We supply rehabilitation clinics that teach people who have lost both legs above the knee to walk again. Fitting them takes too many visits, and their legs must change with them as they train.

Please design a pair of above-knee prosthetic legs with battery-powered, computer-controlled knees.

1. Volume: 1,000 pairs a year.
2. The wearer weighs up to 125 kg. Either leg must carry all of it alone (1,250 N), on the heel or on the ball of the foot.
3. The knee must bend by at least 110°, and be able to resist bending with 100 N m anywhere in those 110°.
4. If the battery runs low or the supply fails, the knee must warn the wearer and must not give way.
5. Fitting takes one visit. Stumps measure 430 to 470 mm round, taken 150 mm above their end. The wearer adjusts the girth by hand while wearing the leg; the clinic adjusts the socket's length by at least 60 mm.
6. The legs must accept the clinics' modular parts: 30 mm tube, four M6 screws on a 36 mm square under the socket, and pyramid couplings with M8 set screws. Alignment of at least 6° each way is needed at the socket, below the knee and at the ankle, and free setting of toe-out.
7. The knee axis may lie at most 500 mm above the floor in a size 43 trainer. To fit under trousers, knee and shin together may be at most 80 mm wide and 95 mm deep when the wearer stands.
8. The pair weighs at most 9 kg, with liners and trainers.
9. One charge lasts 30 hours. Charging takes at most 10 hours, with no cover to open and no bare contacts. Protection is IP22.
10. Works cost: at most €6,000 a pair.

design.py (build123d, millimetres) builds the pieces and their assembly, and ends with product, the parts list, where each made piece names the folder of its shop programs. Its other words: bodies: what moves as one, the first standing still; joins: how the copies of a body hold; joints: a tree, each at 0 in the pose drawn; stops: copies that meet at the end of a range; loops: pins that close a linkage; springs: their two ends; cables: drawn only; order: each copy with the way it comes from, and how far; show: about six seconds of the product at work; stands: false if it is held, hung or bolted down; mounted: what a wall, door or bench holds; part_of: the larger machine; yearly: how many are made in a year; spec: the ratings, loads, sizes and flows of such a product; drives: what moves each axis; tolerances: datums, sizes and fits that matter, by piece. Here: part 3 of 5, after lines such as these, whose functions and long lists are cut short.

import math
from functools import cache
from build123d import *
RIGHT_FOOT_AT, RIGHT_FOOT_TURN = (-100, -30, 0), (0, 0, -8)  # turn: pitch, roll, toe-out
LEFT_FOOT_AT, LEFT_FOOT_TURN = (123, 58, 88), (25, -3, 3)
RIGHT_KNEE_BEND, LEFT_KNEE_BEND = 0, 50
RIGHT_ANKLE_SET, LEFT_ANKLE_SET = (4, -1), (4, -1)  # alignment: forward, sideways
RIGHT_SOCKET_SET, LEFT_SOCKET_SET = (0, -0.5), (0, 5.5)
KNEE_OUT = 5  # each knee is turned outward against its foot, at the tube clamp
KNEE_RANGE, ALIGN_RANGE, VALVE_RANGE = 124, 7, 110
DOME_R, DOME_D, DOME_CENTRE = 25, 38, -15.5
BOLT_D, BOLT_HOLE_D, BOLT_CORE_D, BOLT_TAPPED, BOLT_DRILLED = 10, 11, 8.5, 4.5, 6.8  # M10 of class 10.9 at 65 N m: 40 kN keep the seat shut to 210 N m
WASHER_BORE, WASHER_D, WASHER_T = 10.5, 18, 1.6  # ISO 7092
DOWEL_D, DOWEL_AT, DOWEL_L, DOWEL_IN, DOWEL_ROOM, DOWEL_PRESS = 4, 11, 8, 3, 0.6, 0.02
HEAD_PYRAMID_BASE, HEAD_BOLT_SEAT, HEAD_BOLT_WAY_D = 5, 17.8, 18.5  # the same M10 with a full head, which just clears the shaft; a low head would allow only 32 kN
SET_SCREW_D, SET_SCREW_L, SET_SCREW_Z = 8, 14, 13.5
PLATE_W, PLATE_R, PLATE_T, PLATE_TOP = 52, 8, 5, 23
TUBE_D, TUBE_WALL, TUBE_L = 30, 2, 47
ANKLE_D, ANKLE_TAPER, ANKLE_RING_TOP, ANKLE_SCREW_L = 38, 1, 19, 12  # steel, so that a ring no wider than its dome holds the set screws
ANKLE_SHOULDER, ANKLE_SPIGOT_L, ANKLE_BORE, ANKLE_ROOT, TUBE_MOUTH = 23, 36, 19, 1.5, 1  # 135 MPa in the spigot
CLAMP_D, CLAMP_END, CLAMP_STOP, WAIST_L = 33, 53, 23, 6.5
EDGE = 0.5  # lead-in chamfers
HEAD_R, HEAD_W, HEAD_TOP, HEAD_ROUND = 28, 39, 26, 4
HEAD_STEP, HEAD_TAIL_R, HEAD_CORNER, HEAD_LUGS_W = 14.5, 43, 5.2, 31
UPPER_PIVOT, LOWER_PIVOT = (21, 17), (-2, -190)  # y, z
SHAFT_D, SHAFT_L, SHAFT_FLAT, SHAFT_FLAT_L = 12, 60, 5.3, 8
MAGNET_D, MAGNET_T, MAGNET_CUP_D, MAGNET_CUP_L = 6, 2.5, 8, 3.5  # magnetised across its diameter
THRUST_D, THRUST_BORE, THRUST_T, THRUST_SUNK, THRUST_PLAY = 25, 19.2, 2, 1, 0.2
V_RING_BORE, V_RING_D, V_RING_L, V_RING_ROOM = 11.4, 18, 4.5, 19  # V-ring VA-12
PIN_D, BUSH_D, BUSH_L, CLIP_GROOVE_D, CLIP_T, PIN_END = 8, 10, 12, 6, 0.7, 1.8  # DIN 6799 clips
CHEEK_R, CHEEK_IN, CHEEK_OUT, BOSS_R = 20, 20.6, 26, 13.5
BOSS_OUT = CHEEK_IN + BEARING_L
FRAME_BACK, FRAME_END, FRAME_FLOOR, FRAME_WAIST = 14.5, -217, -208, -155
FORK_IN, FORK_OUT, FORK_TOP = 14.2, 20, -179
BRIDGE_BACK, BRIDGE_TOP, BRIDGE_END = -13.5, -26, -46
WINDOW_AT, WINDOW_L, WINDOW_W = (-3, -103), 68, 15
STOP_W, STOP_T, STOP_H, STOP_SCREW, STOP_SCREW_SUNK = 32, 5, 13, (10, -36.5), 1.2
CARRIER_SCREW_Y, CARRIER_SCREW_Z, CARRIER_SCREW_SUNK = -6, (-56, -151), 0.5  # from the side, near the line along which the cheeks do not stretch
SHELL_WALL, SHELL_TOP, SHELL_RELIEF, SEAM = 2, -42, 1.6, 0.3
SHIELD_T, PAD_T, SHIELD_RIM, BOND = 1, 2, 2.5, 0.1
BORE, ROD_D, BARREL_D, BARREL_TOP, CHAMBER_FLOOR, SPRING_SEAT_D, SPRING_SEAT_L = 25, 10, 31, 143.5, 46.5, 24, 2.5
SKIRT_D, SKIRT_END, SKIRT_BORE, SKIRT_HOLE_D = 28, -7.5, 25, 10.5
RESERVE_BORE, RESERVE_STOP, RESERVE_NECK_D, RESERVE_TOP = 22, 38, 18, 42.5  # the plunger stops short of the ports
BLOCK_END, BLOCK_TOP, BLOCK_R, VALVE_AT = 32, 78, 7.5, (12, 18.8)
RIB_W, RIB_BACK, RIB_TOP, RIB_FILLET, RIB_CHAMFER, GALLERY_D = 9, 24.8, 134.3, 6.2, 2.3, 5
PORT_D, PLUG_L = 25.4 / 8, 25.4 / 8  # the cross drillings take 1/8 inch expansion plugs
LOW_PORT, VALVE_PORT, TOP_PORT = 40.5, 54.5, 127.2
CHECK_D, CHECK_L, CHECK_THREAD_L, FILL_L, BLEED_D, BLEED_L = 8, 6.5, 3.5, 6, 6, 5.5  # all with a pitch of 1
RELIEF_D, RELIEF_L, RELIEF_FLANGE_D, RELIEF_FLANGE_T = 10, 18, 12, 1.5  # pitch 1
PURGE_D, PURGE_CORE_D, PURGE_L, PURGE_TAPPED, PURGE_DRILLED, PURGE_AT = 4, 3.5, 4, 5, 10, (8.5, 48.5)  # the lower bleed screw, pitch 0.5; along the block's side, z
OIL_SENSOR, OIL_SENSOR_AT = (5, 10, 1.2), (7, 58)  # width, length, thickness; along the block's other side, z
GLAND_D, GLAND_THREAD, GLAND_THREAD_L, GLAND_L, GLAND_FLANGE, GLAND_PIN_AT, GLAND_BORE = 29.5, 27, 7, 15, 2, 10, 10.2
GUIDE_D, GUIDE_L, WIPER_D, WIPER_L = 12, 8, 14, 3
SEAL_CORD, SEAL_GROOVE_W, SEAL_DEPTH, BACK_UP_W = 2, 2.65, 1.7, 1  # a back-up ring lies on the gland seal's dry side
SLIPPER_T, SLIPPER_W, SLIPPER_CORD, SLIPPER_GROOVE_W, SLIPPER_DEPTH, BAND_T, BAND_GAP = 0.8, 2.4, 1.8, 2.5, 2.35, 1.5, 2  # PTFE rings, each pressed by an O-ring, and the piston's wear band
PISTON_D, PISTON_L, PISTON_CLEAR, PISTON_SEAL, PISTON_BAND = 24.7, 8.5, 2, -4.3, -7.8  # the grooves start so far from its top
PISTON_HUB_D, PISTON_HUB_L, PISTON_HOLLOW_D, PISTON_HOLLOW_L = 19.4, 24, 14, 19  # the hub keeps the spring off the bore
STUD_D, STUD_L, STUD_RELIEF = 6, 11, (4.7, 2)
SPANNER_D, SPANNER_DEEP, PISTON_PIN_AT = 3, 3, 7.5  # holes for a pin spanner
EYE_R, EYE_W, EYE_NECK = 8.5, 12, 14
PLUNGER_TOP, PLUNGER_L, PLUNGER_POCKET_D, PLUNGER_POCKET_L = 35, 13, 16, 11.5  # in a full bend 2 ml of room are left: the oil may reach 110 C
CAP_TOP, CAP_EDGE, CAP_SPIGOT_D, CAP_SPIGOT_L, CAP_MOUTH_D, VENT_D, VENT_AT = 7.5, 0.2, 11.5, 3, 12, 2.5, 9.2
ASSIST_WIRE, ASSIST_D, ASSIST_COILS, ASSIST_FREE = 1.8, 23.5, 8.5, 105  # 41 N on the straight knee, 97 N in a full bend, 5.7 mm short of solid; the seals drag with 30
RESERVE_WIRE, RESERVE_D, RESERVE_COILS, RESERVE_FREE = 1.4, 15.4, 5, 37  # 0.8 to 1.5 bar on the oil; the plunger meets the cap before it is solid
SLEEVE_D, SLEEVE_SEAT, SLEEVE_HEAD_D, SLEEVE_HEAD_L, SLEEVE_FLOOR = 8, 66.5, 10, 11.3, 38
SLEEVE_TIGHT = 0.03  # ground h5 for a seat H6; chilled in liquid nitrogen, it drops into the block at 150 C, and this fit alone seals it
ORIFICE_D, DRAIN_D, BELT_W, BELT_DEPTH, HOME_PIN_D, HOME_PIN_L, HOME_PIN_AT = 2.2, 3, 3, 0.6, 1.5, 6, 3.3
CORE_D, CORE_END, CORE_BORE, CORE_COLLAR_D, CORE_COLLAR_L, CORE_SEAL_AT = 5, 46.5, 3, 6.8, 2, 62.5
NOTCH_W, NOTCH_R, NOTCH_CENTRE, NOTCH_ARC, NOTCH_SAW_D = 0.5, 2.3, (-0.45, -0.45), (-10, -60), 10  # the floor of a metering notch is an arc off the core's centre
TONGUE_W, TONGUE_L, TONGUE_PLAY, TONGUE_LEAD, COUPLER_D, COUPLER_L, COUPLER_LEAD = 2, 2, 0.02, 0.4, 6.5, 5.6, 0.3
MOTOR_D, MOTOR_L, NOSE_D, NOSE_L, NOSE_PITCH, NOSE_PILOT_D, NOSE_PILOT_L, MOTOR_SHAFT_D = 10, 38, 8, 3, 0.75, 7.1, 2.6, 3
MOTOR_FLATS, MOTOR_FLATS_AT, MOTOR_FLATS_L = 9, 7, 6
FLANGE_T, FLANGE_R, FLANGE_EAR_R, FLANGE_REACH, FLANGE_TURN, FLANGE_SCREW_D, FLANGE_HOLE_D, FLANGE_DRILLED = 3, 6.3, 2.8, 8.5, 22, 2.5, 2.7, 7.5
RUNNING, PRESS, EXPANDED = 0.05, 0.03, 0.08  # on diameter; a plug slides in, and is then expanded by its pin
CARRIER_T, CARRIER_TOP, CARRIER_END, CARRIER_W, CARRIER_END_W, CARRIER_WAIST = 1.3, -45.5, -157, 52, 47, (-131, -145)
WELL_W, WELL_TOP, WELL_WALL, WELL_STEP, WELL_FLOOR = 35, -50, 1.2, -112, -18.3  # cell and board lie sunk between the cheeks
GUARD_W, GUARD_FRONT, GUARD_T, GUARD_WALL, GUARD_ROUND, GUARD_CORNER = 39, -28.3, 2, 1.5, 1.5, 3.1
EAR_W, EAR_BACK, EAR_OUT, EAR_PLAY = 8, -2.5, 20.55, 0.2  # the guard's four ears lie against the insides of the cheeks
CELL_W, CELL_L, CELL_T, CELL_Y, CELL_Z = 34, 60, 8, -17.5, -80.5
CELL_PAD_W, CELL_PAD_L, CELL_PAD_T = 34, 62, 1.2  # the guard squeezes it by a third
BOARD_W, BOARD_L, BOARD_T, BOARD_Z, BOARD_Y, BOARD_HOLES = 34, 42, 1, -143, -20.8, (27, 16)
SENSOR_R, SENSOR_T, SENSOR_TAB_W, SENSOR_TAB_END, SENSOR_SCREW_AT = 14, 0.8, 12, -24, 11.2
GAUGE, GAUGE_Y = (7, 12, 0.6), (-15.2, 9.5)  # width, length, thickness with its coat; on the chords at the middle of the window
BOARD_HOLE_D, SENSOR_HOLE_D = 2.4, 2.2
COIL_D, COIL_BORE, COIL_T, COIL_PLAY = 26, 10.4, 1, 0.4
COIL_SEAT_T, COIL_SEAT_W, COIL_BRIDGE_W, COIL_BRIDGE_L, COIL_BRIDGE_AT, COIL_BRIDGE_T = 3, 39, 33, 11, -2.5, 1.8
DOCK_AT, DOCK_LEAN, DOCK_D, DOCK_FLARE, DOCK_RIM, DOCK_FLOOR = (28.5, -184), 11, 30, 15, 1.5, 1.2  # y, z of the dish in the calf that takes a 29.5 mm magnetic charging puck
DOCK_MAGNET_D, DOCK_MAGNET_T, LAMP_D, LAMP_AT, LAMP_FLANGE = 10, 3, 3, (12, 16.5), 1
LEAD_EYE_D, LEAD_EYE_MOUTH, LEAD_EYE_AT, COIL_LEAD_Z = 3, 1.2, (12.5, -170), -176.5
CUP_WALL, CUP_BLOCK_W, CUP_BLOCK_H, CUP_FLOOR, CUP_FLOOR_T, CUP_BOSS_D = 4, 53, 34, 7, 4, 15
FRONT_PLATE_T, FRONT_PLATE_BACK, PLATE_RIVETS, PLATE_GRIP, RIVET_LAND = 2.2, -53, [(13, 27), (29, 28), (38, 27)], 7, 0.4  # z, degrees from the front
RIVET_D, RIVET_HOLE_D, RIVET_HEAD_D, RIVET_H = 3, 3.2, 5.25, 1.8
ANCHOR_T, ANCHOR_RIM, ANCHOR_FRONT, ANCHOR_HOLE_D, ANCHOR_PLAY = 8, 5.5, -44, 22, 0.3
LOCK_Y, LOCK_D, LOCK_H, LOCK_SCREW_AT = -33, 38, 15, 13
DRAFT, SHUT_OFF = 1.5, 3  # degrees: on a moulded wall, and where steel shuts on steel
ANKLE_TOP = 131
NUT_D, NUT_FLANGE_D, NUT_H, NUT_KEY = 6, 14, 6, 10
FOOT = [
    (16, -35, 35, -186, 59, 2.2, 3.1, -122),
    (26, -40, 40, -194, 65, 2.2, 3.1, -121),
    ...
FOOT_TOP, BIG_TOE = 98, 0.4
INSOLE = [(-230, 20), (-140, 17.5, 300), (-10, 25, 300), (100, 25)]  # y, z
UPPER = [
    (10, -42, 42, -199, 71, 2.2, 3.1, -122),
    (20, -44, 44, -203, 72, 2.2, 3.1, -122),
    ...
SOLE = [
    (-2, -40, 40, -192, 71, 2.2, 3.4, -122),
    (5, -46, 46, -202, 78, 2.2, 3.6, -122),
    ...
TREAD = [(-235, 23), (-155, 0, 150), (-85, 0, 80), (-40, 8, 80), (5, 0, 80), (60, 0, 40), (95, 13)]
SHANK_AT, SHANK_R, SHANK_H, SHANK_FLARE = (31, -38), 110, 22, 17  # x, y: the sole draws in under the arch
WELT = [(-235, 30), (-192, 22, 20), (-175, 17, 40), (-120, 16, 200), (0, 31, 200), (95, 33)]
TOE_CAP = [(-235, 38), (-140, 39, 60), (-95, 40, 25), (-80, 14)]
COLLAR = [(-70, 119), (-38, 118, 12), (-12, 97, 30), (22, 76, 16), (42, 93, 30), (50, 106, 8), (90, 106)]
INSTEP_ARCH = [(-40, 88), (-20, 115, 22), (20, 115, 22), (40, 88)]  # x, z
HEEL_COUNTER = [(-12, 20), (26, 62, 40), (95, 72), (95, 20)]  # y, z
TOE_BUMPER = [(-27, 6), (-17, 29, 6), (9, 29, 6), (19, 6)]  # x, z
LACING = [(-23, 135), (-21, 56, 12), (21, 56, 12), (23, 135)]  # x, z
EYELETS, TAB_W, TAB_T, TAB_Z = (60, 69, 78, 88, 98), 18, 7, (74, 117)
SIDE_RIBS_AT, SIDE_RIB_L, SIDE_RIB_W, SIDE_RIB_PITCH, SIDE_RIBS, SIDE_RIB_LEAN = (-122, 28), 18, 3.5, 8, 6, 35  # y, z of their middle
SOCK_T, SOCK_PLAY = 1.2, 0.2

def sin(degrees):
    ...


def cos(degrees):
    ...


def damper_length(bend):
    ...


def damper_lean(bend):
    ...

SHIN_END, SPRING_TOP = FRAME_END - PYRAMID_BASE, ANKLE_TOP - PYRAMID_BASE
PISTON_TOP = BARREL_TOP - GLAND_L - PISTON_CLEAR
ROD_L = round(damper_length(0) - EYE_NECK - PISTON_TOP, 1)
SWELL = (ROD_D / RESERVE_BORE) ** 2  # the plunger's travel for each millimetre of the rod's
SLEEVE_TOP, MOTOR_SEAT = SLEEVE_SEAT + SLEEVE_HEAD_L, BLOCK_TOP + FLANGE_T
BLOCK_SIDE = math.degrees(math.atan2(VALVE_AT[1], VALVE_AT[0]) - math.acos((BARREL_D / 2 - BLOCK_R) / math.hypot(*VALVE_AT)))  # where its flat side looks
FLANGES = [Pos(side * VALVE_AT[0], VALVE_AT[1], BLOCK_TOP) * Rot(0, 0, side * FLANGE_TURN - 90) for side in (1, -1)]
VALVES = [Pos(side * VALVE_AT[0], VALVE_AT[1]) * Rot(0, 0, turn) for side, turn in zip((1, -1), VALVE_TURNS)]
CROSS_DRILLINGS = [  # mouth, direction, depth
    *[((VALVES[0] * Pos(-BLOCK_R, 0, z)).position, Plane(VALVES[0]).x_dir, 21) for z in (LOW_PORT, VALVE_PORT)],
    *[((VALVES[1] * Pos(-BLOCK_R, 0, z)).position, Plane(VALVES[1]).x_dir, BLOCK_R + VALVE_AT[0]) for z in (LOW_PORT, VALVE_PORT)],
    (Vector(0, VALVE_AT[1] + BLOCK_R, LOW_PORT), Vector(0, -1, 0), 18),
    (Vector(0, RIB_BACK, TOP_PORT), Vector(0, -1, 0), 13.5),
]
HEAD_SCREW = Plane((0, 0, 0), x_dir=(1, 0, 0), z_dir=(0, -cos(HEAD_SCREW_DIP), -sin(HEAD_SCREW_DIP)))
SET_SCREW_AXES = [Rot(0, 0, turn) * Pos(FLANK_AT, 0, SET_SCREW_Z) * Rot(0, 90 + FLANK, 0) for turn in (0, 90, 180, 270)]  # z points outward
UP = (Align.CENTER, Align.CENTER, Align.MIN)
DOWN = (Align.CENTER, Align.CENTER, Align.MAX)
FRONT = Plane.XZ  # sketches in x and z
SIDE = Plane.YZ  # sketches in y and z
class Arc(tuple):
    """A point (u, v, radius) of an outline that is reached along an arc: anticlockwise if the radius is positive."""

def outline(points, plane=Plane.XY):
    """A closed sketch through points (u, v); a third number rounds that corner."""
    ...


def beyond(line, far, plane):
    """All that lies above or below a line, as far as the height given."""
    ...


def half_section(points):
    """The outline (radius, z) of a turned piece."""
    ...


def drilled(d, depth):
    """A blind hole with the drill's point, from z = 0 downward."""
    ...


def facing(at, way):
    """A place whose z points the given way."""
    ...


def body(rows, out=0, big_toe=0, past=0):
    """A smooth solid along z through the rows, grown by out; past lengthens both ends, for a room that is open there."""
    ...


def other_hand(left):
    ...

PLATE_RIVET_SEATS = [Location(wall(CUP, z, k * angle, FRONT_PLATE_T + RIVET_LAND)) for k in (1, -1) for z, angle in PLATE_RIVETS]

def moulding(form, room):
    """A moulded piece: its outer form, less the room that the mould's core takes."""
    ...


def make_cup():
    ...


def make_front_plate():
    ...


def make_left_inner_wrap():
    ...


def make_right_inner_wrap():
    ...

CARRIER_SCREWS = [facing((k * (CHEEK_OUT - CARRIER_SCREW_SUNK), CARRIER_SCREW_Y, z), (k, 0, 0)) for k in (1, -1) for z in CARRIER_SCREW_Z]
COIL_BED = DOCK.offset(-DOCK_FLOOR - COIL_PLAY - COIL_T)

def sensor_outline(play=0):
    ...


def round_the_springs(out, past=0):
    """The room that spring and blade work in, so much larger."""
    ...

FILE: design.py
def make_sock():
    with BuildPart() as sock:  # the springs slide in it
        add(round_the_springs(SOCK_PLAY + SOCK_T))
        add(round_the_springs(SOCK_PLAY, past=0.1), mode=Mode.SUBTRACT)
    return sock.part

@cache
def make_left_trainer():
    with BuildPart() as sole:
        add(body(SOLE, big_toe=BIG_TOE))
        extrude(beyond(WELT, 80, SIDE), 80, both=True, mode=Mode.SUBTRACT)
    with BuildPart() as bumper:  # the tread is drawn up over the toe
        extrude(outline(TOE_BUMPER, FRONT.offset(180)), 40, dir=(0, -1, 0))
        add(body(SOLE, 1.2, BIG_TOE), mode=Mode.INTERSECT)
    with BuildPart() as overlays:  # toe cap, heel counter and lacing panel
        extrude(beyond(TOE_CAP, 12, SIDE), 80, both=True)
        extrude(outline(HEEL_COUNTER, SIDE), 80, both=True)
        extrude(outline(LACING, FRONT.offset(20)), 160, dir=(0, -1, 0))
        add(body(UPPER, 1.2, BIG_TOE), mode=Mode.INTERSECT)
    with BuildPart() as ribs:  # on both flanks of the toe cap
        with BuildSketch(SIDE):
            with Locations(SIDE_RIBS_AT):
                with GridLocations(SIDE_RIB_PITCH, 0, SIDE_RIBS, 1):
                    Rectangle(SIDE_RIB_W, SIDE_RIB_L, rotation=SIDE_RIB_LEAN)
        extrude(amount=80, both=True)
        add(body(UPPER, 2, BIG_TOE), mode=Mode.INTERSECT)
    with BuildPart() as room:
        add(body(FOOT, 0.3, BIG_TOE))
        extrude(beyond(INSOLE, 0, SIDE), 80, both=True, mode=Mode.SUBTRACT)
    with BuildPart() as trainer:
        add(body(UPPER, big_toe=BIG_TOE))
        add(overlays.part)
        add(ribs.part)
        add(sole.part)
        add(bumper.part)
        extrude(beyond(TREAD, -10, SIDE), 80, both=True, mode=Mode.SUBTRACT)
        with Locations(*[(k * (SHANK_AT[0] + SHANK_R), SHANK_AT[1], -1) for k in (1, -1)]):
            Cone(SHANK_R, SHANK_R - SHANK_FLARE, SHANK_H, align=UP, mode=Mode.SUBTRACT)
        extrude(beyond(COLLAR, 150, SIDE), 80, both=True, mode=Mode.SUBTRACT)
        extrude(beyond(INSTEP_ARCH, 150, FRONT), 80, dir=(0, -1, 0), mode=Mode.SUBTRACT)
        heel = UPPER[-2][4]
        extrude(outline([(heel - 4, TAB_Z[0]), (heel + TAB_T - 2, TAB_Z[0] + 3, 3), (heel + TAB_T - 3, TAB_Z[1] - 24, 20), (heel + TAB_T + 5, TAB_Z[1], 3), (heel + 3, TAB_Z[1], 3), (heel - 3, TAB_Z[1] - 16)], SIDE), TAB_W / 2, both=True)
        add(room.part, mode=Mode.SUBTRACT)
    return trainer.part


def make_right_trainer():
    return other_hand(make_left_trainer())


# ---------------------------------------------------------------- shaft and pins
SHAFT_GROUND = SHAFT_D - 0.03  # 0.01 of chrome a side comes on top


def make_knee_shaft():
    r, half = SHAFT_GROUND / 2, SHAFT_L / 2
    with BuildPart() as shaft:
        revolve(half_section([(0, -half), (r - EDGE, -half), (r, EDGE - half), (r, half - EDGE), (r - EDGE, half), (0, half)]), Axis.Z)
        with Locations((0, 0, half)):
            add(drilled(MAGNET_CUP_D + BOND, MAGNET_CUP_L), mode=Mode.SUBTRACT)
        with Locations((SHAFT_FLAT, 0, 0)):
            Box(SHAFT_D, SHAFT_D, SHAFT_FLAT_L, align=(Align.MIN, Align.CENTER, Align.CENTER), mode=Mode.SUBTRACT)
    return shaft.part


def make_magnet_cup():
    with BuildPart() as cup:  # keeps the shaft's steel from shorting the magnet's field
        Cylinder(MAGNET_CUP_D / 2, MAGNET_CUP_L, align=DOWN)
        Cylinder((MAGNET_D + BOND) / 2, MAGNET_T, align=DOWN, mode=Mode.SUBTRACT)
    return cup.part


def thrust_outline():
    with BuildSketch() as washer:
        Circle(THRUST_D / 2)
        Circle(THRUST_BORE / 2, mode=Mode.SUBTRACT)
    return washer.sketch


def make_thrust_washer():
    with BuildPart() as washer:
        extrude(thrust_outline(), THRUST_T)
    return washer.part


UPPER_GRIP, LOWER_GRIP = HEAD_LUGS_W / 2 + 0.05, FORK_OUT + 0.05  # from the middle of a pin to its clip
PIN_TURNED, CLIP_GROOVE_W = PIN_D - 0.02, CLIP_T + 0.05


def pin(grip):
    r, half = PIN_TURNED / 2, grip + CLIP_GROOVE_W + PIN_END
    end = [(r, grip), (CLIP_GROOVE_D / 2, grip), (CLIP_GROOVE_D / 2, grip + CLIP_GROOVE_W), (r, grip + CLIP_GROOVE_W), (r, half - EDGE), (r - EDGE, half), (0, half)]
    with BuildPart() as part:
        revolve(half_section([*[(x, -z) for x, z in reversed(end)], *end]), Axis.Z)
    return part.part


def make_upper_pin():
    return pin(UPPER_GRIP)


def make_lower_pin():
    return pin(LOWER_GRIP)


def stop_outline():
    with BuildSketch() as stop:
        RectangleRounded(STOP_W, STOP_H, 2)
    return stop.sketch


def make_bending_stop():
    with BuildPart() as stop:
        extrude(stop_outline(), STOP_T)
        with Locations(*[(k * STOP_SCREW[0], 0, STOP_T - STOP_SCREW_SUNK) for k in (1, -1)]):  # the lugs meet the acetal, never the screws
            CounterSinkHole(1.7, 3.4, counter_sink_angle=90)
            Cylinder(3.4, STOP_T, align=UP, mode=Mode.SUBTRACT)
    return stop.part


# ---------------------------------------------------------------- damper
# Bending: lower chamber, bending valve, reserve, the gallery's check valve, upper chamber; the rod's volume stays in the reserve.
# Straightening: upper chamber, gallery, straightening valve, reserve, the relief valve's return way, lower chamber.
# 100 N m on the knee is 107 bar when it is straight, 75 at 45 degrees, 106 at 90 and 195 at 110. Above 220 bar the relief valve opens. The rod's dead centre, 130 degrees, lies past the stop.
# Filling, under vacuum: with both valves open and the rod out, the bleed port is pumped down to 1 mbar, which empties both chambers, the piston's bell and the reserve.
# Degassed oil is let in at the fill valve; 0.02 ml of air stay. Then the damper is stood on its head, stroked ten times, and purged at the lower bleed screw, now the highest
# point of the lower chamber. With both screws shut, 1.1 ml more push the plunger 3 mm off its stop. It passes if the rod gives less than 0.5 mm under 1 kN with the valves shut.
def block_outline():
    """The barrel with the valve block behind it."""
    x, y = BARREL_D / 2 * cos(BLOCK_SIDE), BARREL_D / 2 * sin(BLOCK_SIDE)
    u, v, back = VALVE_AT[0] + BLOCK_R * cos(BLOCK_SIDE), VALVE_AT[1] + BLOCK_R * sin(BLOCK_SIDE), VALVE_AT[1] + BLOCK_R
    return outline([(u, v), Arc((VALVE_AT[0], back, BLOCK_R)), (-VALVE_AT[0], back), Arc((-u, v, BLOCK_R)), (-x, y), Arc((x, y, BARREL_D / 2))])


def on_block_side(side, along, z):
    """A place on a flat side of the valve block, whose y runs up and whose z points outward."""
    normal, back = Vector(side * cos(BLOCK_SIDE), sin(BLOCK_SIDE)), Vector(-side * sin(BLOCK_SIDE), cos(BLOCK_SIDE))
    return Location(Plane(normal * BARREL_D / 2 + back * along + (0, 0, z), x_dir=back * side, z_dir=normal))


PURGE_MOUTH, OIL_SENSOR_SEAT = on_block_side(1, *PURGE_AT), on_block_side(-1, *OIL_SENSOR_AT)


def barrel_outline():
    """The barrel with the rib that holds the oil gallery."""
    with BuildSketch() as barrel:
        Circle(BARREL_D / 2)
        Rectangle(RIB_W, RIB_BACK, align=(Align.CENTER, Align.MIN))
        fillet(barrel.vertices().filter_by(lambda v: abs(abs(v.X) - RIB_W / 2) < 0.01 and v.Y < BARREL_D / 2), RIB_FILLET)
        fillet(barrel.vertices().group_by(Axis.Y)[-1], 2)
    return barrel.sketch


GLAND_TAPPED, GLAND_DRILLED = GLAND_THREAD_L + 0.5, GLAND_THREAD_L + 2.2
CHECK_SEAT, CHECK_TAPPED = RESERVE_TOP + CHECK_L, RESERVE_TOP + CHECK_THREAD_L + 1.5


def make_cylinder():
    with BuildPart() as cylinder:
        with Locations((0, 0, SKIRT_END)):
            Cylinder(SKIRT_D / 2, BLOCK_END - SKIRT_END, align=UP)
        extrude(block_outline().moved(Pos(0, 0, BLOCK_END)), BLOCK_TOP - BLOCK_END, dir=(0, 0, 1))
        extrude(barrel_outline().moved(Pos(0, 0, BLOCK_TOP)), RIB_TOP - BLOCK_TOP)
        corner = [(RIB_BACK - RIB_CHAMFER, RIB_TOP), (RIB_BACK, RIB_TOP - RIB_CHAMFER), (RIB_BACK, RIB_TOP)]
        extrude(outline(corner, SIDE), RIB_W, both=True, mode=Mode.SUBTRACT)  # the rib clears the socket in a full bend at any alignment
        with Locations((0, 0, BARREL_TOP)):
            Cylinder(BARREL_D / 2, BARREL_TOP - RIB_TOP, align=DOWN)
            Hole(SPRING_SEAT_D / 2, BARREL_TOP - CHAMBER_FLOOR)
            Hole(BORE / 2, BARREL_TOP - CHAMBER_FLOOR - SPRING_SEAT_L)
            Hole((GLAND_THREAD - 1) / 2, GLAND_DRILLED)
            Hole(GLAND_THREAD / 2, GLAND_TAPPED)
            Hole(RELIEF_D / 2)
        with Locations((0, 0, BARREL_TOP - GLAND_DRILLED)):  # lead-in for the seals
            Cone(BORE / 2, BORE / 2 + EDGE, EDGE, align=DOWN, mode=Mode.SUBTRACT)
        with Locations(facing((0, 0, SKIRT_END), (0, 0, -1))):
            Hole(SKIRT_BORE / 2, CAP_TOP - SKIRT_END)
            Hole(RESERVE_NECK_D / 2, RESERVE_TOP - SKIRT_END)
        with Locations(facing((0, 0, CAP_TOP), (0, 0, -1))):  # the plunger's seal passes the pivot's holes in the wider bore
            CounterSinkHole(RESERVE_BORE / 2, RESERVE_BORE / 2 + EDGE, RESERVE_STOP - CAP_TOP, counter_sink_angle=90)
        with Locations(facing((0, 0, 0), (1, 0, 0))):  # the bushes pass with play, and sit in the cap alone
            Hole(SKIRT_HOLE_D / 2)
        with Locations(*[valve * Pos(0, 0, BLOCK_TOP) for valve in VALVES]):
            Cylinder(SLEEVE_D / 2, BLOCK_TOP - BLOCK_END, align=DOWN, mode=Mode.SUBTRACT)
            Cylinder((SLEEVE_HEAD_D + 0.5) / 2, BLOCK_TOP - SLEEVE_SEAT, align=DOWN, mode=Mode.SUBTRACT)
        with Locations((0, VALVE_AT[1], BLOCK_END)):  # gallery to the upper chamber; its check valve and the fill valve share a thread
            Cylinder(GALLERY_D / 2, RIB_TOP - BLOCK_END, align=UP, mode=Mode.SUBTRACT)
            Cylinder((CHECK_D - 1) / 2, CHECK_SEAT - BLOCK_END, align=UP, mode=Mode.SUBTRACT)
            Cylinder(CHECK_D / 2, CHECK_TAPPED - BLOCK_END, align=UP, mode=Mode.SUBTRACT)
        with Locations((0, VALVE_AT[1], RIB_TOP)):
            Cylinder(BLEED_D / 2, BLEED_L + 1.5, align=DOWN, mode=Mode.SUBTRACT)
        with Locations(PURGE_MOUTH):
            add(drilled(PURGE_CORE_D, PURGE_DRILLED), mode=Mode.SUBTRACT)
            Cylinder(PURGE_D / 2, PURGE_TAPPED, align=DOWN, mode=Mode.SUBTRACT)
        with Locations(*[flange * Pos(FLANGE_REACH, 0) for flange in FLANGES]):
            add(drilled(FLANGE_SCREW_D, FLANGE_DRILLED), mode=Mode.SUBTRACT)
        for mouth, way, depth in CROSS_DRILLINGS:
            with Locations(facing(mouth, -way)):
                add(drilled(PORT_D, depth), mode=Mode.SUBTRACT)
    return cylinder.part


def groove(r, depth, start, width):
    """A seal groove in an outline that runs upward."""
    return [(r, start), (r - depth, start), (r - depth, start + width), (r, start + width)]


GLAND_SEAL, ROD_SEAL = 1 - GLAND_L, -5.3  # where their grooves start, from the barrel's top
GLAND_NOSE_D, GLAND_RELIEF = BORE - RUNNING, 2


def make_gland():
    nose, thread, bore, guide = GLAND_NOSE_D / 2, GLAND_THREAD / 2, GLAND_BORE / 2, GUIDE_D / 2
    with BuildPart() as gland:
        revolve(half_section([(guide, -GLAND_L), (nose - EDGE, -GLAND_L), (nose, EDGE - GLAND_L), *groove(nose, nose - BORE / 2 + SEAL_DEPTH, GLAND_SEAL, SEAL_GROOVE_W + BACK_UP_W), (nose, -GLAND_THREAD_L),
                              (thread, 1 - GLAND_THREAD_L), (thread, -GLAND_RELIEF), (nose + 0.2, -GLAND_RELIEF), (nose + 0.2, 0), (GLAND_D / 2, 0), (GLAND_D / 2, GLAND_FLANGE - EDGE),
                              (GLAND_D / 2 - EDGE, GLAND_FLANGE), (WIPER_D / 2, GLAND_FLANGE), (WIPER_D / 2, GLAND_FLANGE - WIPER_L), (bore, GLAND_FLANGE - WIPER_L),
                              *reversed(groove(bore, bore - ROD_D / 2 - SLIPPER_DEPTH, ROD_SEAL, SLIPPER_GROOVE_W)), (bore, GUIDE_L - GLAND_L), (guide, GUIDE_L - GLAND_L)]), Axis.Z)
        with Locations((GLAND_PIN_AT, 0, GLAND_FLANGE), (-GLAND_PIN_AT, 0, GLAND_FLANGE)):
            add(drilled(SPANNER_D, SPANNER_DEEP), mode=Mode.SUBTRACT)
    return gland.part


PISTON_END = -PISTON_L - PISTON_HUB_L
PISTON_ROOF = PISTON_END + PISTON_HOLLOW_L


def make_piston():
    r, hub, hollow = PISTON_D / 2, PISTON_HUB_D / 2, PISTON_HOLLOW_D / 2
    with BuildPart() as piston:
        revolve(half_section([(STUD_D / 2, PISTON_ROOF), (hollow, PISTON_ROOF), (hollow, PISTON_END), (hub - EDGE, PISTON_END), (hub, PISTON_END + EDGE), (hub, -PISTON_L), (r, -PISTON_L),
                              *groove(r, r - BORE / 2 + BAND_T, PISTON_BAND, SLIPPER_GROOVE_W), *groove(r, r - BORE / 2 + SLIPPER_DEPTH, PISTON_SEAL, SLIPPER_GROOVE_W),
                              (r, -EDGE), (r - EDGE, 0), (STUD_D / 2, 0)]), Axis.Z)
        with Locations(*[(k * PISTON_PIN_AT, 0, 0) for k in (1, -1)]):
            add(drilled(SPANNER_D, SPANNER_DEEP), mode=Mode.SUBTRACT)
    return piston.part


def stud(shoulder):
    """An M6 stud with its relief, under a shoulder."""
    r, (neck, width) = STUD_D / 2, STUD_RELIEF
    return [(0, shoulder - STUD_L), (r - 0.7, shoulder - STUD_L), (r, shoulder - STUD_L + 0.7), (r, shoulder - width), (neck / 2, shoulder - width), (neck / 2, shoulder)]


ROD_TAPPED, ROD_DRILLED = STUD_L + 2, STUD_L + 5


def make_piston_rod():
    with BuildPart() as rod:
        revolve(half_section([*stud(0), (ROD_D / 2, 0), (ROD_D / 2, ROD_L - EDGE), (ROD_D / 2 - EDGE, ROD_L), (0, ROD_L)]), Axis.Z)
        with Locations((0, 0, ROD_L)):
            add(drilled(STUD_D - 1, ROD_DRILLED), mode=Mode.SUBTRACT)
            Hole(STUD_D / 2, ROD_TAPPED)
    return rod.part


EYE_ROOT = -math.sqrt(EYE_R**2 - (ROD_D / 2) ** 2)


def make_rod_eye():
    with BuildPart() as eye:
        revolve(half_section([*stud(-EYE_NECK), (ROD_D / 2, -EYE_NECK), (ROD_D / 2, EYE_ROOT), Arc((0, EYE_R, EYE_R))]), Axis.Z)
        Box(EYE_W, 3 * EYE_R, 8 * EYE_R, mode=Mode.INTERSECT)
        with Locations(facing((0, 0, 0), (1, 0, 0))):
            Hole(BUSH_D / 2)
    return eye.part


PLUNGER_D, PLUNGER_SEAL = RESERVE_BORE - 2 * RUNNING, -2.5 - SEAL_GROOVE_W


def make_plunger():
    r, pocket = PLUNGER_D / 2, PLUNGER_POCKET_D / 2
    with BuildPart() as plunger:
        revolve(half_section([(0, PLUNGER_POCKET_L - PLUNGER_L), (pocket, PLUNGER_POCKET_L - PLUNGER_L), (pocket, -PLUNGER_L), (r - EDGE, -PLUNGER_L), (r, EDGE - PLUNGER_L),
                              *groove(r, r - RESERVE_BORE / 2 + SEAL_DEPTH, PLUNGER_SEAL, SEAL_GROOVE_W), (r, -EDGE), (r - EDGE, 0), (0, 0)]), Axis.Z)
    return plunger.part


CAP_D = SKIRT_BORE - RUNNING


def make_bottom_cap():
    r, spigot, top = CAP_D / 2, CAP_SPIGOT_D / 2, CAP_TOP + CAP_SPIGOT_L
    with BuildPart() as cap:  # bonded against the cylinder's shoulder, which takes the thrust
        revolve(half_section([(0, SKIRT_END), (r, SKIRT_END), (r, CAP_TOP - CAP_EDGE), (r - CAP_EDGE, CAP_TOP), (spigot, CAP_TOP), (spigot, top - EDGE), (spigot - EDGE, top), (0, top)]), Axis.Z)
        with Locations(*[facing((k * r, 0, 0), (k, 0, 0)) for k in (1, -1)]):
            CounterSinkHole(BUSH_D / 2, CAP_MOUTH_D / 2, counter_sink_angle=90)
        with Locations((0, VENT_AT, CAP_TOP), (0, -VENT_AT, CAP_TOP)):  # vents, by which a pin spanner turns it into line
            Hole(VENT_D / 2)
    return cap.part


def spring(wire, outer, length):
    with BuildPart() as coil:
        Cylinder(outer / 2, length, align=UP)
        Hole(outer / 2 - wire)
    return coil.part


def assist_length(bend):
    return PISTON_TOP - PISTON_L - CHAMBER_FLOOR - (damper_length(0) - damper_length(bend))


def reserve_length(bend):
    return PLUNGER_TOP - PLUNGER_L + PLUNGER_POCKET_L - CAP_TOP - SWELL * (damper_length(0) - damper_length(bend))


# Both knees have the same two springs; each is drawn at the length that it has in its leg.
def make_right_assist_spring():
    return spring(ASSIST_WIRE, ASSIST_D, assist_length(RIGHT_KNEE_BEND))


def make_left_assist_spring():
    return spring(ASSIST_WIRE, ASSIST_D, assist_length(LEFT_KNEE_BEND))


def make_right_reserve_spring():
    return spring(RESERVE_WIRE, RESERVE_D, reserve_length(RIGHT_KNEE_BEND))


def make_left_reserve_spring():
    return spring(RESERVE_WIRE, RESERVE_D, reserve_length(LEFT_KNEE_BEND))


SLEEVE_MOUTH_D = NOSE_PILOT_D + 2 * RUNNING
CORE_SEAT = SLEEVE_SEAT + 1
HOME_PIN = facing((0, -HOME_PIN_AT, CORE_SEAT + CORE_COLLAR_L / 2), (1, 0, 0))


def make_valve_sleeve():
    """Hardened and ground, shrunk into the block without force, and then lapped to its core."""
    r, head = (SLEEVE_D + SLEEVE_TIGHT) / 2, SLEEVE_HEAD_D / 2
    with BuildPart() as sleeve:
        revolve(half_section([(0, BLOCK_END), (r - EDGE, BLOCK_END), (r, BLOCK_END + EDGE), *groove(r, BELT_DEPTH, VALVE_PORT - BELT_W / 2, BELT_W), (r, SLEEVE_SEAT),
                              (head, SLEEVE_SEAT), (head, SLEEVE_TOP), (0, SLEEVE_TOP)]), Axis.Z)
        with Locations((0, 0, SLEEVE_TOP)):
            add(drilled(CORE_D, SLEEVE_TOP - SLEEVE_FLOOR), mode=Mode.SUBTRACT)
            CounterSinkHole(SLEEVE_MOUTH_D / 2, SLEEVE_MOUTH_D / 2 + COUPLER_LEAD, SLEEVE_TOP - CORE_SEAT, counter_sink_angle=90)
        with Locations(facing((0, 0, LOW_PORT), (1, 0, 0))):
            Cylinder(DRAIN_D / 2, SLEEVE_D, align=UP, mode=Mode.SUBTRACT)
        with Locations(facing((0, 0, VALVE_PORT), (1, 0, 0))):  # the groove feeds both orifices, so the oil does not press the core aside
            Hole(ORIFICE_D / 2)
        with Locations(HOME_PIN):
            Hole((HOME_PIN_D + RUNNING) / 2)
    return sleeve.part


CORE_GROUND, CORE_GROOVE_D, CORE_GROOVE_W = CORE_D - 0.02, 3.35, 1.3
CORE_TOP, CORE_DRILLED = CORE_SEAT + CORE_COLLAR_L, VALVE_PORT + ORIFICE_D / 2 + 0.5 - CORE_END


def collar_outline():
    """Two flats meet the homing pin at the ends of the valve's range."""
    flat, far = HOME_PIN_AT - HOME_PIN_D / 2 - 0.02, CORE_COLLAR_D
    y, x = -flat * cos(VALVE_RANGE), -flat * sin(VALVE_RANGE)
    return outline([(far, -flat), (far, far), (x - far * cos(VALVE_RANGE), y + far * sin(VALVE_RANGE)), (x, y), Arc((0, -flat, flat))])


def notch_path():
    """The way of the slitting saw's centre behind one orifice."""
    start, span = NOTCH_ARC
    reach = NOTCH_R + NOTCH_SAW_D / 2
    return Edge.make_three_point_arc(*[(NOTCH_CENTRE[0] + reach * cos(a), NOTCH_CENTRE[1] + reach * sin(a)) for a in (start, start + span / 2, start + span)])


def make_valve_core():
    """The orifices shut at 52 degrees. From there two notches meter the stance, 0.011 mm2 less with each degree, and they shut at 96."""
    r, collar = CORE_GROUND / 2, CORE_COLLAR_D / 2
    with BuildPart() as core:
        with Locations((0, 0, CORE_TOP)):
            Cylinder(collar, TONGUE_L, align=UP)
            Box(TONGUE_W - TONGUE_PLAY, CORE_COLLAR_D, TONGUE_L, align=UP, mode=Mode.INTERSECT)
        revolve(half_section([(0, CORE_END), (r - 0.3, CORE_END), (r, CORE_END + 0.3), *groove(r, r - CORE_GROOVE_D / 2, CORE_SEAL_AT, CORE_GROOVE_W), (r, CORE_SEAT),
                              (collar, CORE_SEAT), (collar, CORE_TOP), (0, CORE_TOP)]), Axis.Z)
        extrude(collar_outline(), CORE_TOP + TONGUE_L, dir=(0, 0, 1), mode=Mode.INTERSECT)
        with Locations(facing((0, 0, CORE_END), (0, 0, -1))):
            add(drilled(CORE_BORE, CORE_DRILLED), mode=Mode.SUBTRACT)
        with Locations(facing((0, 0, VALVE_PORT), (1, 0, 0))):
            Hole(ORIFICE_D / 2)
        for turn in (0, 180):
            with BuildSketch(Plane.XY.offset(VALVE_PORT).rotated((0, 0, turn))):
                SlotArc(notch_path(), NOTCH_SAW_D)
            extrude(amount=NOTCH_W / 2, both=True, mode=Mode.SUBTRACT)
    return core.part


def make_coupler():
    with BuildPart() as coupler:  # Oldham disc
        Cylinder(COUPLER_D / 2, COUPLER_L, align=UP)
        Box(TONGUE_W, 2 * COUPLER_D, TONGUE_L, align=UP, mode=Mode.SUBTRACT)
        with Locations((0, 0, COUPLER_L)):
            Box(2 * COUPLER_D, TONGUE_W, TONGUE_L, align=DOWN, mode=Mode.SUBTRACT)
        chamfer(coupler.edges().filter_by(Axis.X).group_by(Axis.Z)[-1] + coupler.edges().filter_by(Axis.Y).group_by(Axis.Z)[0], COUPLER_LEAD)
    return coupler.part


def motor_flange_outline():
    turn = math.degrees(math.acos((FLANGE_R - FLANGE_EAR_R) / FLANGE_REACH))
    (x, y), (u, v) = (FLANGE_R * cos(turn), FLANGE_R * sin(turn)), (FLANGE_REACH + FLANGE_EAR_R * cos(turn), FLANGE_EAR_R * sin(turn))
    return outline([(x, y), Arc((-FLANGE_R, 0, FLANGE_R)), Arc((x, -y, FLANGE_R)), (u, -v), Arc((u, v, FLANGE_EAR_R))])


def make_motor_flange():
    """The motor is screwed into it on the bench and run until its tongue lies like the coupler's slot. Then both plug straight in, pilot first, and one screw holds them."""
    with BuildPart() as flange:
        extrude(motor_flange_outline(), FLANGE_T, dir=(0, 0, 1))
        Hole(NOSE_D / 2)
        with Locations((FLANGE_REACH, 0)):
            Hole(FLANGE_HOLE_D / 2)
    return flange.part


def make_gearmotor():
    with BuildPart() as motor:
        Cylinder(MOTOR_D / 2, MOTOR_L, align=UP)
        chamfer(motor.edges().sort_by(Axis.Z)[-1], EDGE)
        with Locations((0, 0, MOTOR_FLATS_AT)):  # flats for a spanner
            with PolarLocations(MOTOR_FLATS / 2, 2):
                Box(MOTOR_D, MOTOR_D, MOTOR_FLATS_L, align=(Align.MIN, Align.CENTER, Align.MIN), mode=Mode.SUBTRACT)
        Cylinder(NOSE_D / 2, NOSE_L, align=DOWN)
        Cylinder(NOSE_PILOT_D / 2, NOSE_L + NOSE_PILOT_L, align=DOWN)
        Cylinder((MOTOR_SHAFT_D + RUNNING) / 2, 2 * (NOSE_L + NOSE_PILOT_L), mode=Mode.SUBTRACT)
    return motor.part


def make_gearmotor_shaft():
    with BuildPart() as shaft:
        with Locations((0, 0, -NOSE_L - NOSE_PILOT_L)):
            Cylinder(MOTOR_SHAFT_D / 2, TONGUE_L, align=DOWN)
            Box(MOTOR_SHAFT_D, TONGUE_W - TONGUE_PLAY, TONGUE_L, align=DOWN, mode=Mode.INTERSECT)
        chamfer(shaft.edges().filter_by(Axis.X).group_by(Axis.Z)[0], TONGUE_LEAD)
        Cylinder(MOTOR_SHAFT_D / 2, 2 * (NOSE_L + NOSE_PILOT_L))
    return shaft.part


# ---------------------------------------------------------------- electrics
BOARD_SCREWS = [(i * BOARD_HOLES[0] / 2, j * BOARD_HOLES[1] / 2) for i in (1, -1) for j in (1, -1)]
BOARD_SEAT = Plane((0, BOARD_Y, BOARD_Z), x_dir=(1, 0, 0), z_dir=(0, -1, 0))
CARRIER_FACE = FRONT.offset(CHEEK_R + CARRIER_T)


def flange_outline():
    """Carrier and guard from the front."""
    wide, narrow = CARRIER_W / 2, CARRIER_END_W / 2
    right = [(narrow, CARRIER_END, 2), (narrow, CARRIER_WAIST[1], 10), (wide, CARRIER_WAIST[0], 4), (wide, CARRIER_TOP, 3)]
    return outline([*right, *[(-x, *rest) for x, *rest in reversed(right)]])


def strip(width, top, end, corner=0, end_corner=0):
    """A rectangle in x and z about the shin's middle."""
    def rounded(x, z, r):
        return (x, z, r) if r else (x, z)

    half = width / 2
    return outline([rounded(half, end, end_corner), rounded(half, top, corner), rounded(-half, top, corner), rounded(-half, end, end_corner)])


def ears_outline(play=0):
    with BuildSketch() as ears:
        with Locations(*[(k * (WELL_W / 2 + EAR_OUT) / 2, z) for k in (1, -1) for z in CARRIER_SCREW_Z]):
            Rectangle(EAR_OUT - WELL_W / 2 + 2 * play, EAR_W + 2 * play)
    return ears.sketch


def carrier_form():
    face, tail = -CHEEK_R - CARRIER_T, LEAD_EYE_AT[1] - LEAD_EYE_D
    with BuildPart() as form:
        extrude(CARRIER_FACE * flange_outline(), CARRIER_T, dir=(0, 1, 0))
        for top, end, floor in ((WELL_TOP + WELL_WALL, WELL_STEP - WELL_WALL, CELL_Y), (WELL_STEP, CARRIER_END, WELL_FLOOR)):
            extrude(CARRIER_FACE * strip(WELL_W + 2 * WELL_WALL, top, end), floor + WELL_WALL - face, dir=(0, 1, 0), taper=SHUT_OFF)
        with BuildSketch(FRONT.offset(-WELL_FLOOR)):  # eyes that the damper's leads snap into, so that its rocking does not work their plugs
            with Locations(*[(k * LEAD_EYE_AT[0], 0) for k in (1, -1)]):
                add(strip(2 * LEAD_EYE_D + 1, CARRIER_END + LEAD_EYE_D, tail, 0, 1.5))
            with Locations(*[(k * LEAD_EYE_AT[0], LEAD_EYE_AT[1]) for k in (1, -1)]):
                Circle(LEAD_EYE_D / 2, mode=Mode.SUBTRACT)
                Rectangle(LEAD_EYE_MOUTH, 2 * LEAD_EYE_D, align=(Align.CENTER, Align.MAX), mode=Mode.SUBTRACT)
        extrude(amount=CELL_Y + WELL_WALL - WELL_FLOOR, dir=(0, 1, 0))
        with Locations(*[Location(BOARD_SEAT) * Pos(*at) for at in BOARD_SCREWS]):
            Cone(2.4, 2.6, 7.2, align=DOWN)
    return form.part


def carrier_room():
    face, below = -CHEEK_R - CARRIER_T, CARRIER_END - 40
    with BuildPart() as room:
        extrude(CARRIER_FACE * strip(100, 0, below), 20, dir=(0, -1, 0))
        for top, end, floor in ((WELL_TOP, below, WELL_FLOOR), (WELL_TOP, WELL_STEP, CELL_Y), (CARRIER_END + SEAM, below, CELL_Y)):
            extrude(CARRIER_FACE * strip(WELL_W, top, end), floor - face, dir=(0, 1, 0), taper=SHUT_OFF)
        with Locations(*[Location(BOARD_SEAT) * Pos(*at) for at in BOARD_SCREWS]):
            Cone(2.6, 2.5, WELL_FLOOR - BOARD_Y, align=DOWN, mode=Mode.SUBTRACT)
            Cylinder(0.9, 6.2, align=DOWN)
        extrude(CARRIER_FACE * ears_outline(EAR_PLAY + SEAM), 6, dir=(0, 1, 0), taper=SHUT_OFF)
    return room.part


def make_carrier():
    """With the guard it is a box that is open only below, so that drips run past it."""
    return moulding(carrier_form(), carrier_room())


def hood_outline():
    return strip(GUARD_W, CARRIER_TOP, CARRIER_END, GUARD_CORNER + GUARD_WALL, 2)


def hood_room():
    return strip(WELL_W, CARRIER_TOP - GUARD_WALL, CARRIER_END - 10, GUARD_CORNER)

def make_cell_guard():
    """It bridges cell and board from cheek to cheek, and bears the wearer's weight on the edge of a step."""
    high = -GUARD_FRONT - CHEEK_R - CARRIER_T
    with BuildPart() as guard:
        extrude(CARRIER_FACE * hood_outline(), high, dir=(0, -1, 0))
        fillet(guard.faces().sort_by(Axis.Y)[0].edges(), GUARD_ROUND)
        extrude(CARRIER_FACE * flange_outline(), GUARD_WALL, dir=(0, -1, 0))
        extrude(CARRIER_FACE * hood_room(), high - GUARD_T, dir=(0, -1, 0), mode=Mode.SUBTRACT)
        extrude(CARRIER_FACE * ears_outline(), EAR_BACK + CHEEK_R + CARRIER_T, dir=(0, 1, 0))
        with Locations(*CARRIER_SCREWS):
            Hole(1.5)
    return guard.part


def cell_pad_outline():
    with BuildSketch() as pad:
        RectangleRounded(CELL_PAD_W, CELL_PAD_L, 2)
    return pad.sketch


def make_cell_pad():
    with BuildPart() as pad:  # keeps the pouch off the guard, and lets it swell
        extrude(cell_pad_outline(), CELL_PAD_T)
    return pad.part


def coil_seat_form():
    deck, lamp_at = COIL_BED.offset(COIL_BRIDGE_T - COIL_SEAT_T), Vector(LAMP_AT)
    with BuildPart() as form:
        with BuildSketch(deck):  # its feet lie on the fork
            with Locations((0, COIL_BRIDGE_AT)):
                Rectangle(COIL_SEAT_W, COIL_BRIDGE_L)
        extrude(amount=-15, taper=-SHUT_OFF)
        split(bisect_by=FRONT.offset(-FRAME_BACK - COIL_BRIDGE_T))
        with BuildSketch(deck):
            with Locations((0, COIL_BRIDGE_AT)):
                Rectangle(COIL_BRIDGE_W, COIL_BRIDGE_L)
        extrude(amount=-15, taper=-SHUT_OFF)
        with BuildSketch(deck):
            SlotCenterPoint(lamp_at / 2, lamp_at, LAMP_D + 2 * COIL_BRIDGE_T)
            with Locations(lamp_at):
                Circle(LAMP_D / 2 + BOND, mode=Mode.SUBTRACT)
        extrude(amount=-COIL_BRIDGE_T)
        with Locations(COIL_BED):
            Cone(COIL_D / 2 + BOND, COIL_D / 2, COIL_SEAT_T, align=DOWN)
            Hole(DOCK_MAGNET_D / 2 + BOND, DOCK_MAGNET_T - COIL_T)
    return form.part


def coil_seat_room():
    with BuildPart() as room:
        with BuildSketch(COIL_BED.offset(-COIL_SEAT_T)):
            Rectangle(COIL_BRIDGE_W - 2 * COIL_BRIDGE_T, 100)
            with Locations(LAMP_AT):
                Rectangle(4 * LAMP_D, 4 * LAMP_D)
        extrude(amount=-25, taper=-SHUT_OFF)
        with Locations(facing((0, FRAME_BACK, DOCK_AT[1]), (0, 1, 0))):
            Box(150, 150, 40, align=DOWN)
    return room.part


def make_coil_seat():
    """A bridge over the damper's foot. It holds coil and magnet under the floor of the charger's dish, and the lamp behind its window."""
    return moulding(coil_seat_form(), coil_seat_room())


def board_outline():
    with BuildSketch() as board:
        RectangleRounded(BOARD_W, BOARD_L, 1.5)
    return board.sketch


def make_main_board():
    with BuildPart() as board:
        extrude(board_outline(), BOARD_T)
        with Locations(*BOARD_SCREWS):
            Hole(BOARD_HOLE_D / 2)
    return board.part


def make_angle_board():
    with BuildPart() as board:
        extrude(sensor_outline(), SENSOR_T)
        with Locations((SENSOR_SCREW_AT, 0), (-SENSOR_SCREW_AT, 0)):
            Hole(SENSOR_HOLE_D / 2)
    return board.part


def slab(width, length, thickness):
    with BuildPart() as part:
        Box(width, length, thickness, align=UP)
        fillet(part.edges().filter_by(Axis.Y), thickness / 3)
    return part.part


# ---------------------------------------------------------------- standard parts
def tube(bore, outside, length):
    with BuildPart() as part:
        Cylinder(outside / 2, length, align=UP)
        if bore:
            Hole(bore / 2)
    return part.part


def heat_set_insert(d, length):
    with BuildPart() as part:
        Cylinder((d + 1) / 2, length, align=DOWN)
        Hole(d / 2)
    return part.part


def round_rivet(grip):
    r, head = RIVET_D / 2, RIVET_HEAD_D / 2
    crown = (head**2 + RIVET_H**2) / (2 * RIVET_H)
    with BuildPart() as part:
        revolve(half_section([(0, -grip - RIVET_H), Arc((head, -grip, crown)), (r, -grip), (r, 0), (head, 0), Arc((0, RIVET_H, crown))]), Axis.Z)
    return part.part


def flush_rivet(grip):
    r, head = RIVET_D / 2, RIVET_HEAD_D / 2
    with BuildPart() as part:
        revolve(half_section([(0, -grip), (head, -grip), (r, head - r - grip), (r, r - head), (head, 0), (0, 0)]), Axis.Z)
    return part.part


def check_valve(thread_l, length):
    with BuildPart() as part:
        Cylinder(CHECK_D / 2, thread_l, align=UP)
        Cylinder(CHECK_D / 2 - 0.6, length, align=UP)
        with Locations(facing((0, 0, 0), (0, 0, -1)), Pos(0, 0, length)):
            Hole(2, 2)
    return part.part


def relief_valve():
    with BuildPart() as part:
        Cylinder(RELIEF_FLANGE_D / 2, RELIEF_FLANGE_T, align=DOWN)
        Cylinder(RELIEF_D / 2, CHAMBER_FLOOR - RESERVE_TOP, align=UP)
        Cylinder(RELIEF_D / 2 - 0.7, RELIEF_L, align=UP)
        with BuildSketch(Plane.XY.offset(-RELIEF_FLANGE_T)):
            RegularPolygon(2.5, 6, major_radius=False)
        extrude(amount=4, mode=Mode.SUBTRACT)
        with Locations((0, 0, RELIEF_L)):
            Hole(2.5, 2)
    return part.part


def v_ring():
    with BuildPart() as part:
        revolve(half_section([(V_RING_BORE / 2, 0), (V_RING_D / 2 - 1, 0), (V_RING_D / 2, 2.5), (SHAFT_D / 2 + 1.2, 2.5), (V_RING_D / 2, V_RING_L - 0.4), (V_RING_D / 2 - 0.5, V_RING_L + 0.1),
                              (V_RING_BORE / 2, 2.7)]), Axis.Z)
    return part.part


def lamp():
    with BuildPart() as part:
        Cylinder(LAMP_D / 2, 5.2, align=UP)
        fillet(part.edges().sort_by(Axis.Z)[-1], 1.4)
        Cylinder(1.9, 1, align=UP)
        Box(LAMP_D, 0.5, 4, align=DOWN)
    return part.part


def wear_band():
    with BuildPart() as part:
        add(tube(BORE - 2 * BAND_T, BORE - RUNNING, SLIPPER_W))
        Box(BORE, BAND_GAP, 2 * SLIPPER_W, align=(Align.MIN, Align.CENTER, Align.CENTER), mode=Mode.SUBTRACT)
    return part.part


def o_ring(bore, cord):
    with BuildPart() as part:
        Torus((bore + cord) / 2, cord / 2)
    return part.part


def screw(d, length, head, key):
    """A screw with the outline of its head, from the shank to the axis, and a hexagon socket."""
    lead, top = min(0.12 * d, 0.6), head[-1][1]
    with BuildPart() as part:
        revolve(half_section([(0, -length), (d / 2 - lead, -length), (d / 2, lead - length), *head]), Axis.Z)
        with BuildSketch(Plane.XY.offset(top)):
            RegularPolygon(key / 2, 6, major_radius=False)
        extrude(amount=-0.45 * d, mode=Mode.SUBTRACT)
    return part.part


def cap_screw(d, length):
    return screw(d, length, [(d / 2, 0), (0.85 * d, 0), (0.85 * d, 0.9 * d), (0.75 * d, d), (0, d)], 0.8 * d)


def cap_bolt(length):
    """M10, whose head is slimmer for its thread."""
    return screw(BOLT_D, length, [(BOLT_D / 2, 0), (8, 0), (8, 9.5), (7.5, 10), (0, 10)], 8)


def hex_bolt(length):
    """M10."""
    key, high, lead = 16, 6.4, 0.6
    with BuildPart() as part:
        revolve(half_section([(0, -length), (BOLT_D / 2 - lead, -length), (BOLT_D / 2, lead - length), (BOLT_D / 2, 0), (key / 2, 0), (0.6 * key, 1.3), (0.6 * key, high - 1.3), (key / 2, high), (0, high)]), Axis.Z)
        with BuildSketch():
            RegularPolygon(key / 2, 6, major_radius=False)
        extrude(amount=length, both=True, mode=Mode.INTERSECT)
    return part.part


def flange_nut():
    with BuildPart() as part:
        with BuildSketch():
            RegularPolygon(NUT_KEY / 2, 6, major_radius=False)
        extrude(amount=NUT_H)
        Cylinder(NUT_FLANGE_D / 2, 1.2, align=UP)
        Hole(NUT_D / 2)
    return part.part


def button_screw(d, length):
    return screw(d, length, [(d / 2, 0), (0.95 * d, 0), (0.95 * d, 0.08 * d), Arc((0.4 * d, 0.55 * d, 1.2 * d)), (0, 0.55 * d)], {3: 2, 5: 3, 6: 4}[d])


def sunk_screw(d, length):
    return screw(d, length, [(d / 2, -0.62 * d), (1.12 * d, 0), (0, 0)], {3: 2, 4: 2.5, 6: 4}[d])


def set_screw(d, length):
    return screw(d, length, [(d / 2, 0), (0, 0)], d / 2)


def pan_screw(d, length, across, high):
    return screw(d, length, [(d / 2, 0), (across / 2, 0), (across / 2, high, high / 2), (0, high)], 0.6 * d)


def dowel(d, length):
    with BuildPart() as part:
        Cylinder(d / 2, length, align=UP)
        chamfer(part.edges().filter_by(GeomType.CIRCLE), d / 10)
    return part.part


def e_clip():
    with BuildPart() as part:
        with BuildSketch():
            Circle(CLIP_GROOVE_D)
            Circle(CLIP_GROOVE_D / 2, mode=Mode.SUBTRACT)
            Polygon((0, -2.6), (2, -2.6), (7, -4), (7, 4), (2, 2.6), (0, 2.6), align=None, mode=Mode.SUBTRACT)
        extrude(amount=CLIP_T)
    return part.part


# ---------------------------------------------------------------- the two legs in their stance
def aligned(forward, sideways):
    """A receiver on its dome."""
    return Pos(0, 0, DOME_CENTRE) * Rot(forward, sideways, 0) * Pos(0, 0, -DOME_CENTRE)


class Leg:
    """Where each link of one leg lies."""

    def __init__(self, name, number, hand, foot_at, foot_turn, ankle_set, bend, socket_set):
        self.name, self.number, self.hand, self.bend = name, number, hand, bend
        pitch, roll, toe_out = foot_turn
        self.foot = Pos(*foot_at) * Rot(0, 0, toe_out) * Rot(0, roll, 0) * Rot(pitch, 0, 0)
        self.ankle_dome = self.foot * Pos(0, 0, ANKLE_TOP)
        self.ankle = self.ankle_dome * aligned(*ankle_set)
        self.shin = self.ankle * Pos(0, 0, ANKLE_SHOULDER + TUBE_L + CLAMP_STOP - SHIN_END) * Rot(0, 0, hand * KNEE_OUT)
        self.clamp = self.shin * Pos(0, 0, SHIN_END) * Rot(0, 180, 0)
        self.head = self.shin * Rot(-bend, 0, 0)
        self.head_dome = self.head * Pos(0, 0, HEAD_TOP + HEAD_PYRAMID_BASE)
        self.adapter = self.head_dome * aligned(*socket_set)
        self.socket = self.adapter * Pos(0, 0, PLATE_TOP)
        self.damper = self.shin * Pos(0, *LOWER_PIVOT) * Rot(-damper_lean(bend), 0, 0)
        self.sunk = damper_length(0) - damper_length(bend)
        self.rod = self.damper * Pos(0, 0, PISTON_TOP - self.sunk)
        self.plunger = self.damper * Pos(0, 0, PLUNGER_TOP - SWELL * self.sunk)

    def on_socket(self, plane):
        """A plane on the left socket, or its mirror image on the right one."""
        at, x, z = (Vector(self.hand * v.X, v.Y, v.Z) for v in (plane.origin, plane.x_dir, plane.z_dir))
        return self.socket * Location(Plane(at, x_dir=x * self.hand, z_dir=z))

    def set_screws(self):
        """The twelve set screws, each run in until its point meets the pyramid."""
        places = []
        for receiver, dome, length in ((self.adapter, self.head_dome, SET_SCREW_L), (self.clamp, self.clamp, SET_SCREW_L), (self.ankle, self.ankle_dome, ANKLE_SCREW_L)):
            for axis in SET_SCREW_AXES:
                hole, flank = Plane(receiver * axis), Plane(dome * axis)
                square = min(hole.z_dir.dot(flank.z_dir), 1)
                out = ((flank.origin - hole.origin).dot(flank.z_dir) + 3.4 * math.sqrt(1 - square**2)) / square
                places.append(receiver * axis * Pos(0, 0, out + length))
        return places


RIGHT = Leg("right", 1, -1, RIGHT_FOOT_AT, RIGHT_FOOT_TURN, RIGHT_ANKLE_SET, RIGHT_KNEE_BEND, RIGHT_SOCKET_SET)
LEFT = Leg("left", 2, 1, LEFT_FOOT_AT, LEFT_FOOT_TURN, LEFT_ANKLE_SET, LEFT_KNEE_BEND, LEFT_SOCKET_SET)
LEGS = (RIGHT, LEFT)


def across(x, y=0, z=0):
    """A place on the shin whose z points outward, to the side that x lies on."""
    return facing((x, y, z), (math.copysign(1, x), 0, 0))


def clips(y, z, grip):
    """Two clips on a pin, open toward the front."""
    return [Location(Plane((k * grip, y, z), x_dir=(0, -1, 0), z_dir=(k, 0, 0))) for k in (1, -1)]


ALONG_X = Location(Plane((0, 0, 0), x_dir=HEAD_SCREW.z_dir, z_dir=(1, 0, 0)))
LOCK_SEAT = Pos(0, LOCK_Y, CUP_FLOOR + ANCHOR_T)
STOP_SEAT = Location(Plane((0, BRIDGE_BACK, STOP_SCREW[1]), x_dir=(1, 0, 0), z_dir=(0, 1, 0)))
SENSOR_SEAT = Location(SIDE.offset(BOSS_OUT))
GAUGE_SEATS = [Location(Plane((k * CHEEK_OUT, y, WINDOW_AT[1]), x_dir=(0, k, 0), z_dir=(k, 0, 0))) for k in (1, -1) for y in GAUGE_Y]

if __name__ == "__main__":
    def on(link, part, *places):
        """Copies of a part at places on a link, on the right leg and then on the left."""
        return [getattr(leg, link) * place * part for leg in LEGS for place in places or [Pos()]]

    def on_sockets(part, places):
        return [leg.on_socket(Plane(place)) * part for leg in LEGS for place in places]

    def on_valves(part, z=0):
        return on("damper", part, *[valve * Pos(0, 0, z) for valve in VALVES])

    def at_domes(part, place=Pos()):
        """Copies of a part at the pyramid under the knee and at the one on the foot."""
        return [dome * place * part for leg in LEGS for dome in (leg.clamp, leg.ankle_dome)]

    alignment_screw, ankle_screw = set_screw(SET_SCREW_D, SET_SCREW_L), set_screw(SET_SCREW_D, ANKLE_SCREW_L)
    bush, clip = tube(PIN_D, BUSH_D + PRESS, BUSH_L), e_clip()
    washer, pyramid_dowel = tube(WASHER_BORE, WASHER_D, WASHER_T), dowel(DOWEL_D, DOWEL_L)
    rod_seal, piston_seal = BARREL_TOP + ROD_SEAL + SLIPPER_GROOVE_W / 2, PISTON_SEAL + SLIPPER_GROOVE_W / 2
    assembly = Compound(children=[
        *on("socket", make_cup()),  # Cup
        *on("socket", make_front_plate()),  # Front plate
        *on_sockets(round_rivet(PLATE_GRIP), PLATE_RIVET_SEATS),  # Plate rivet
        RIGHT.socket * make_right_inner_wrap(),  # Right inner wrap-1
        LEFT.socket * make_left_inner_wrap(),  # Left inner wrap-1
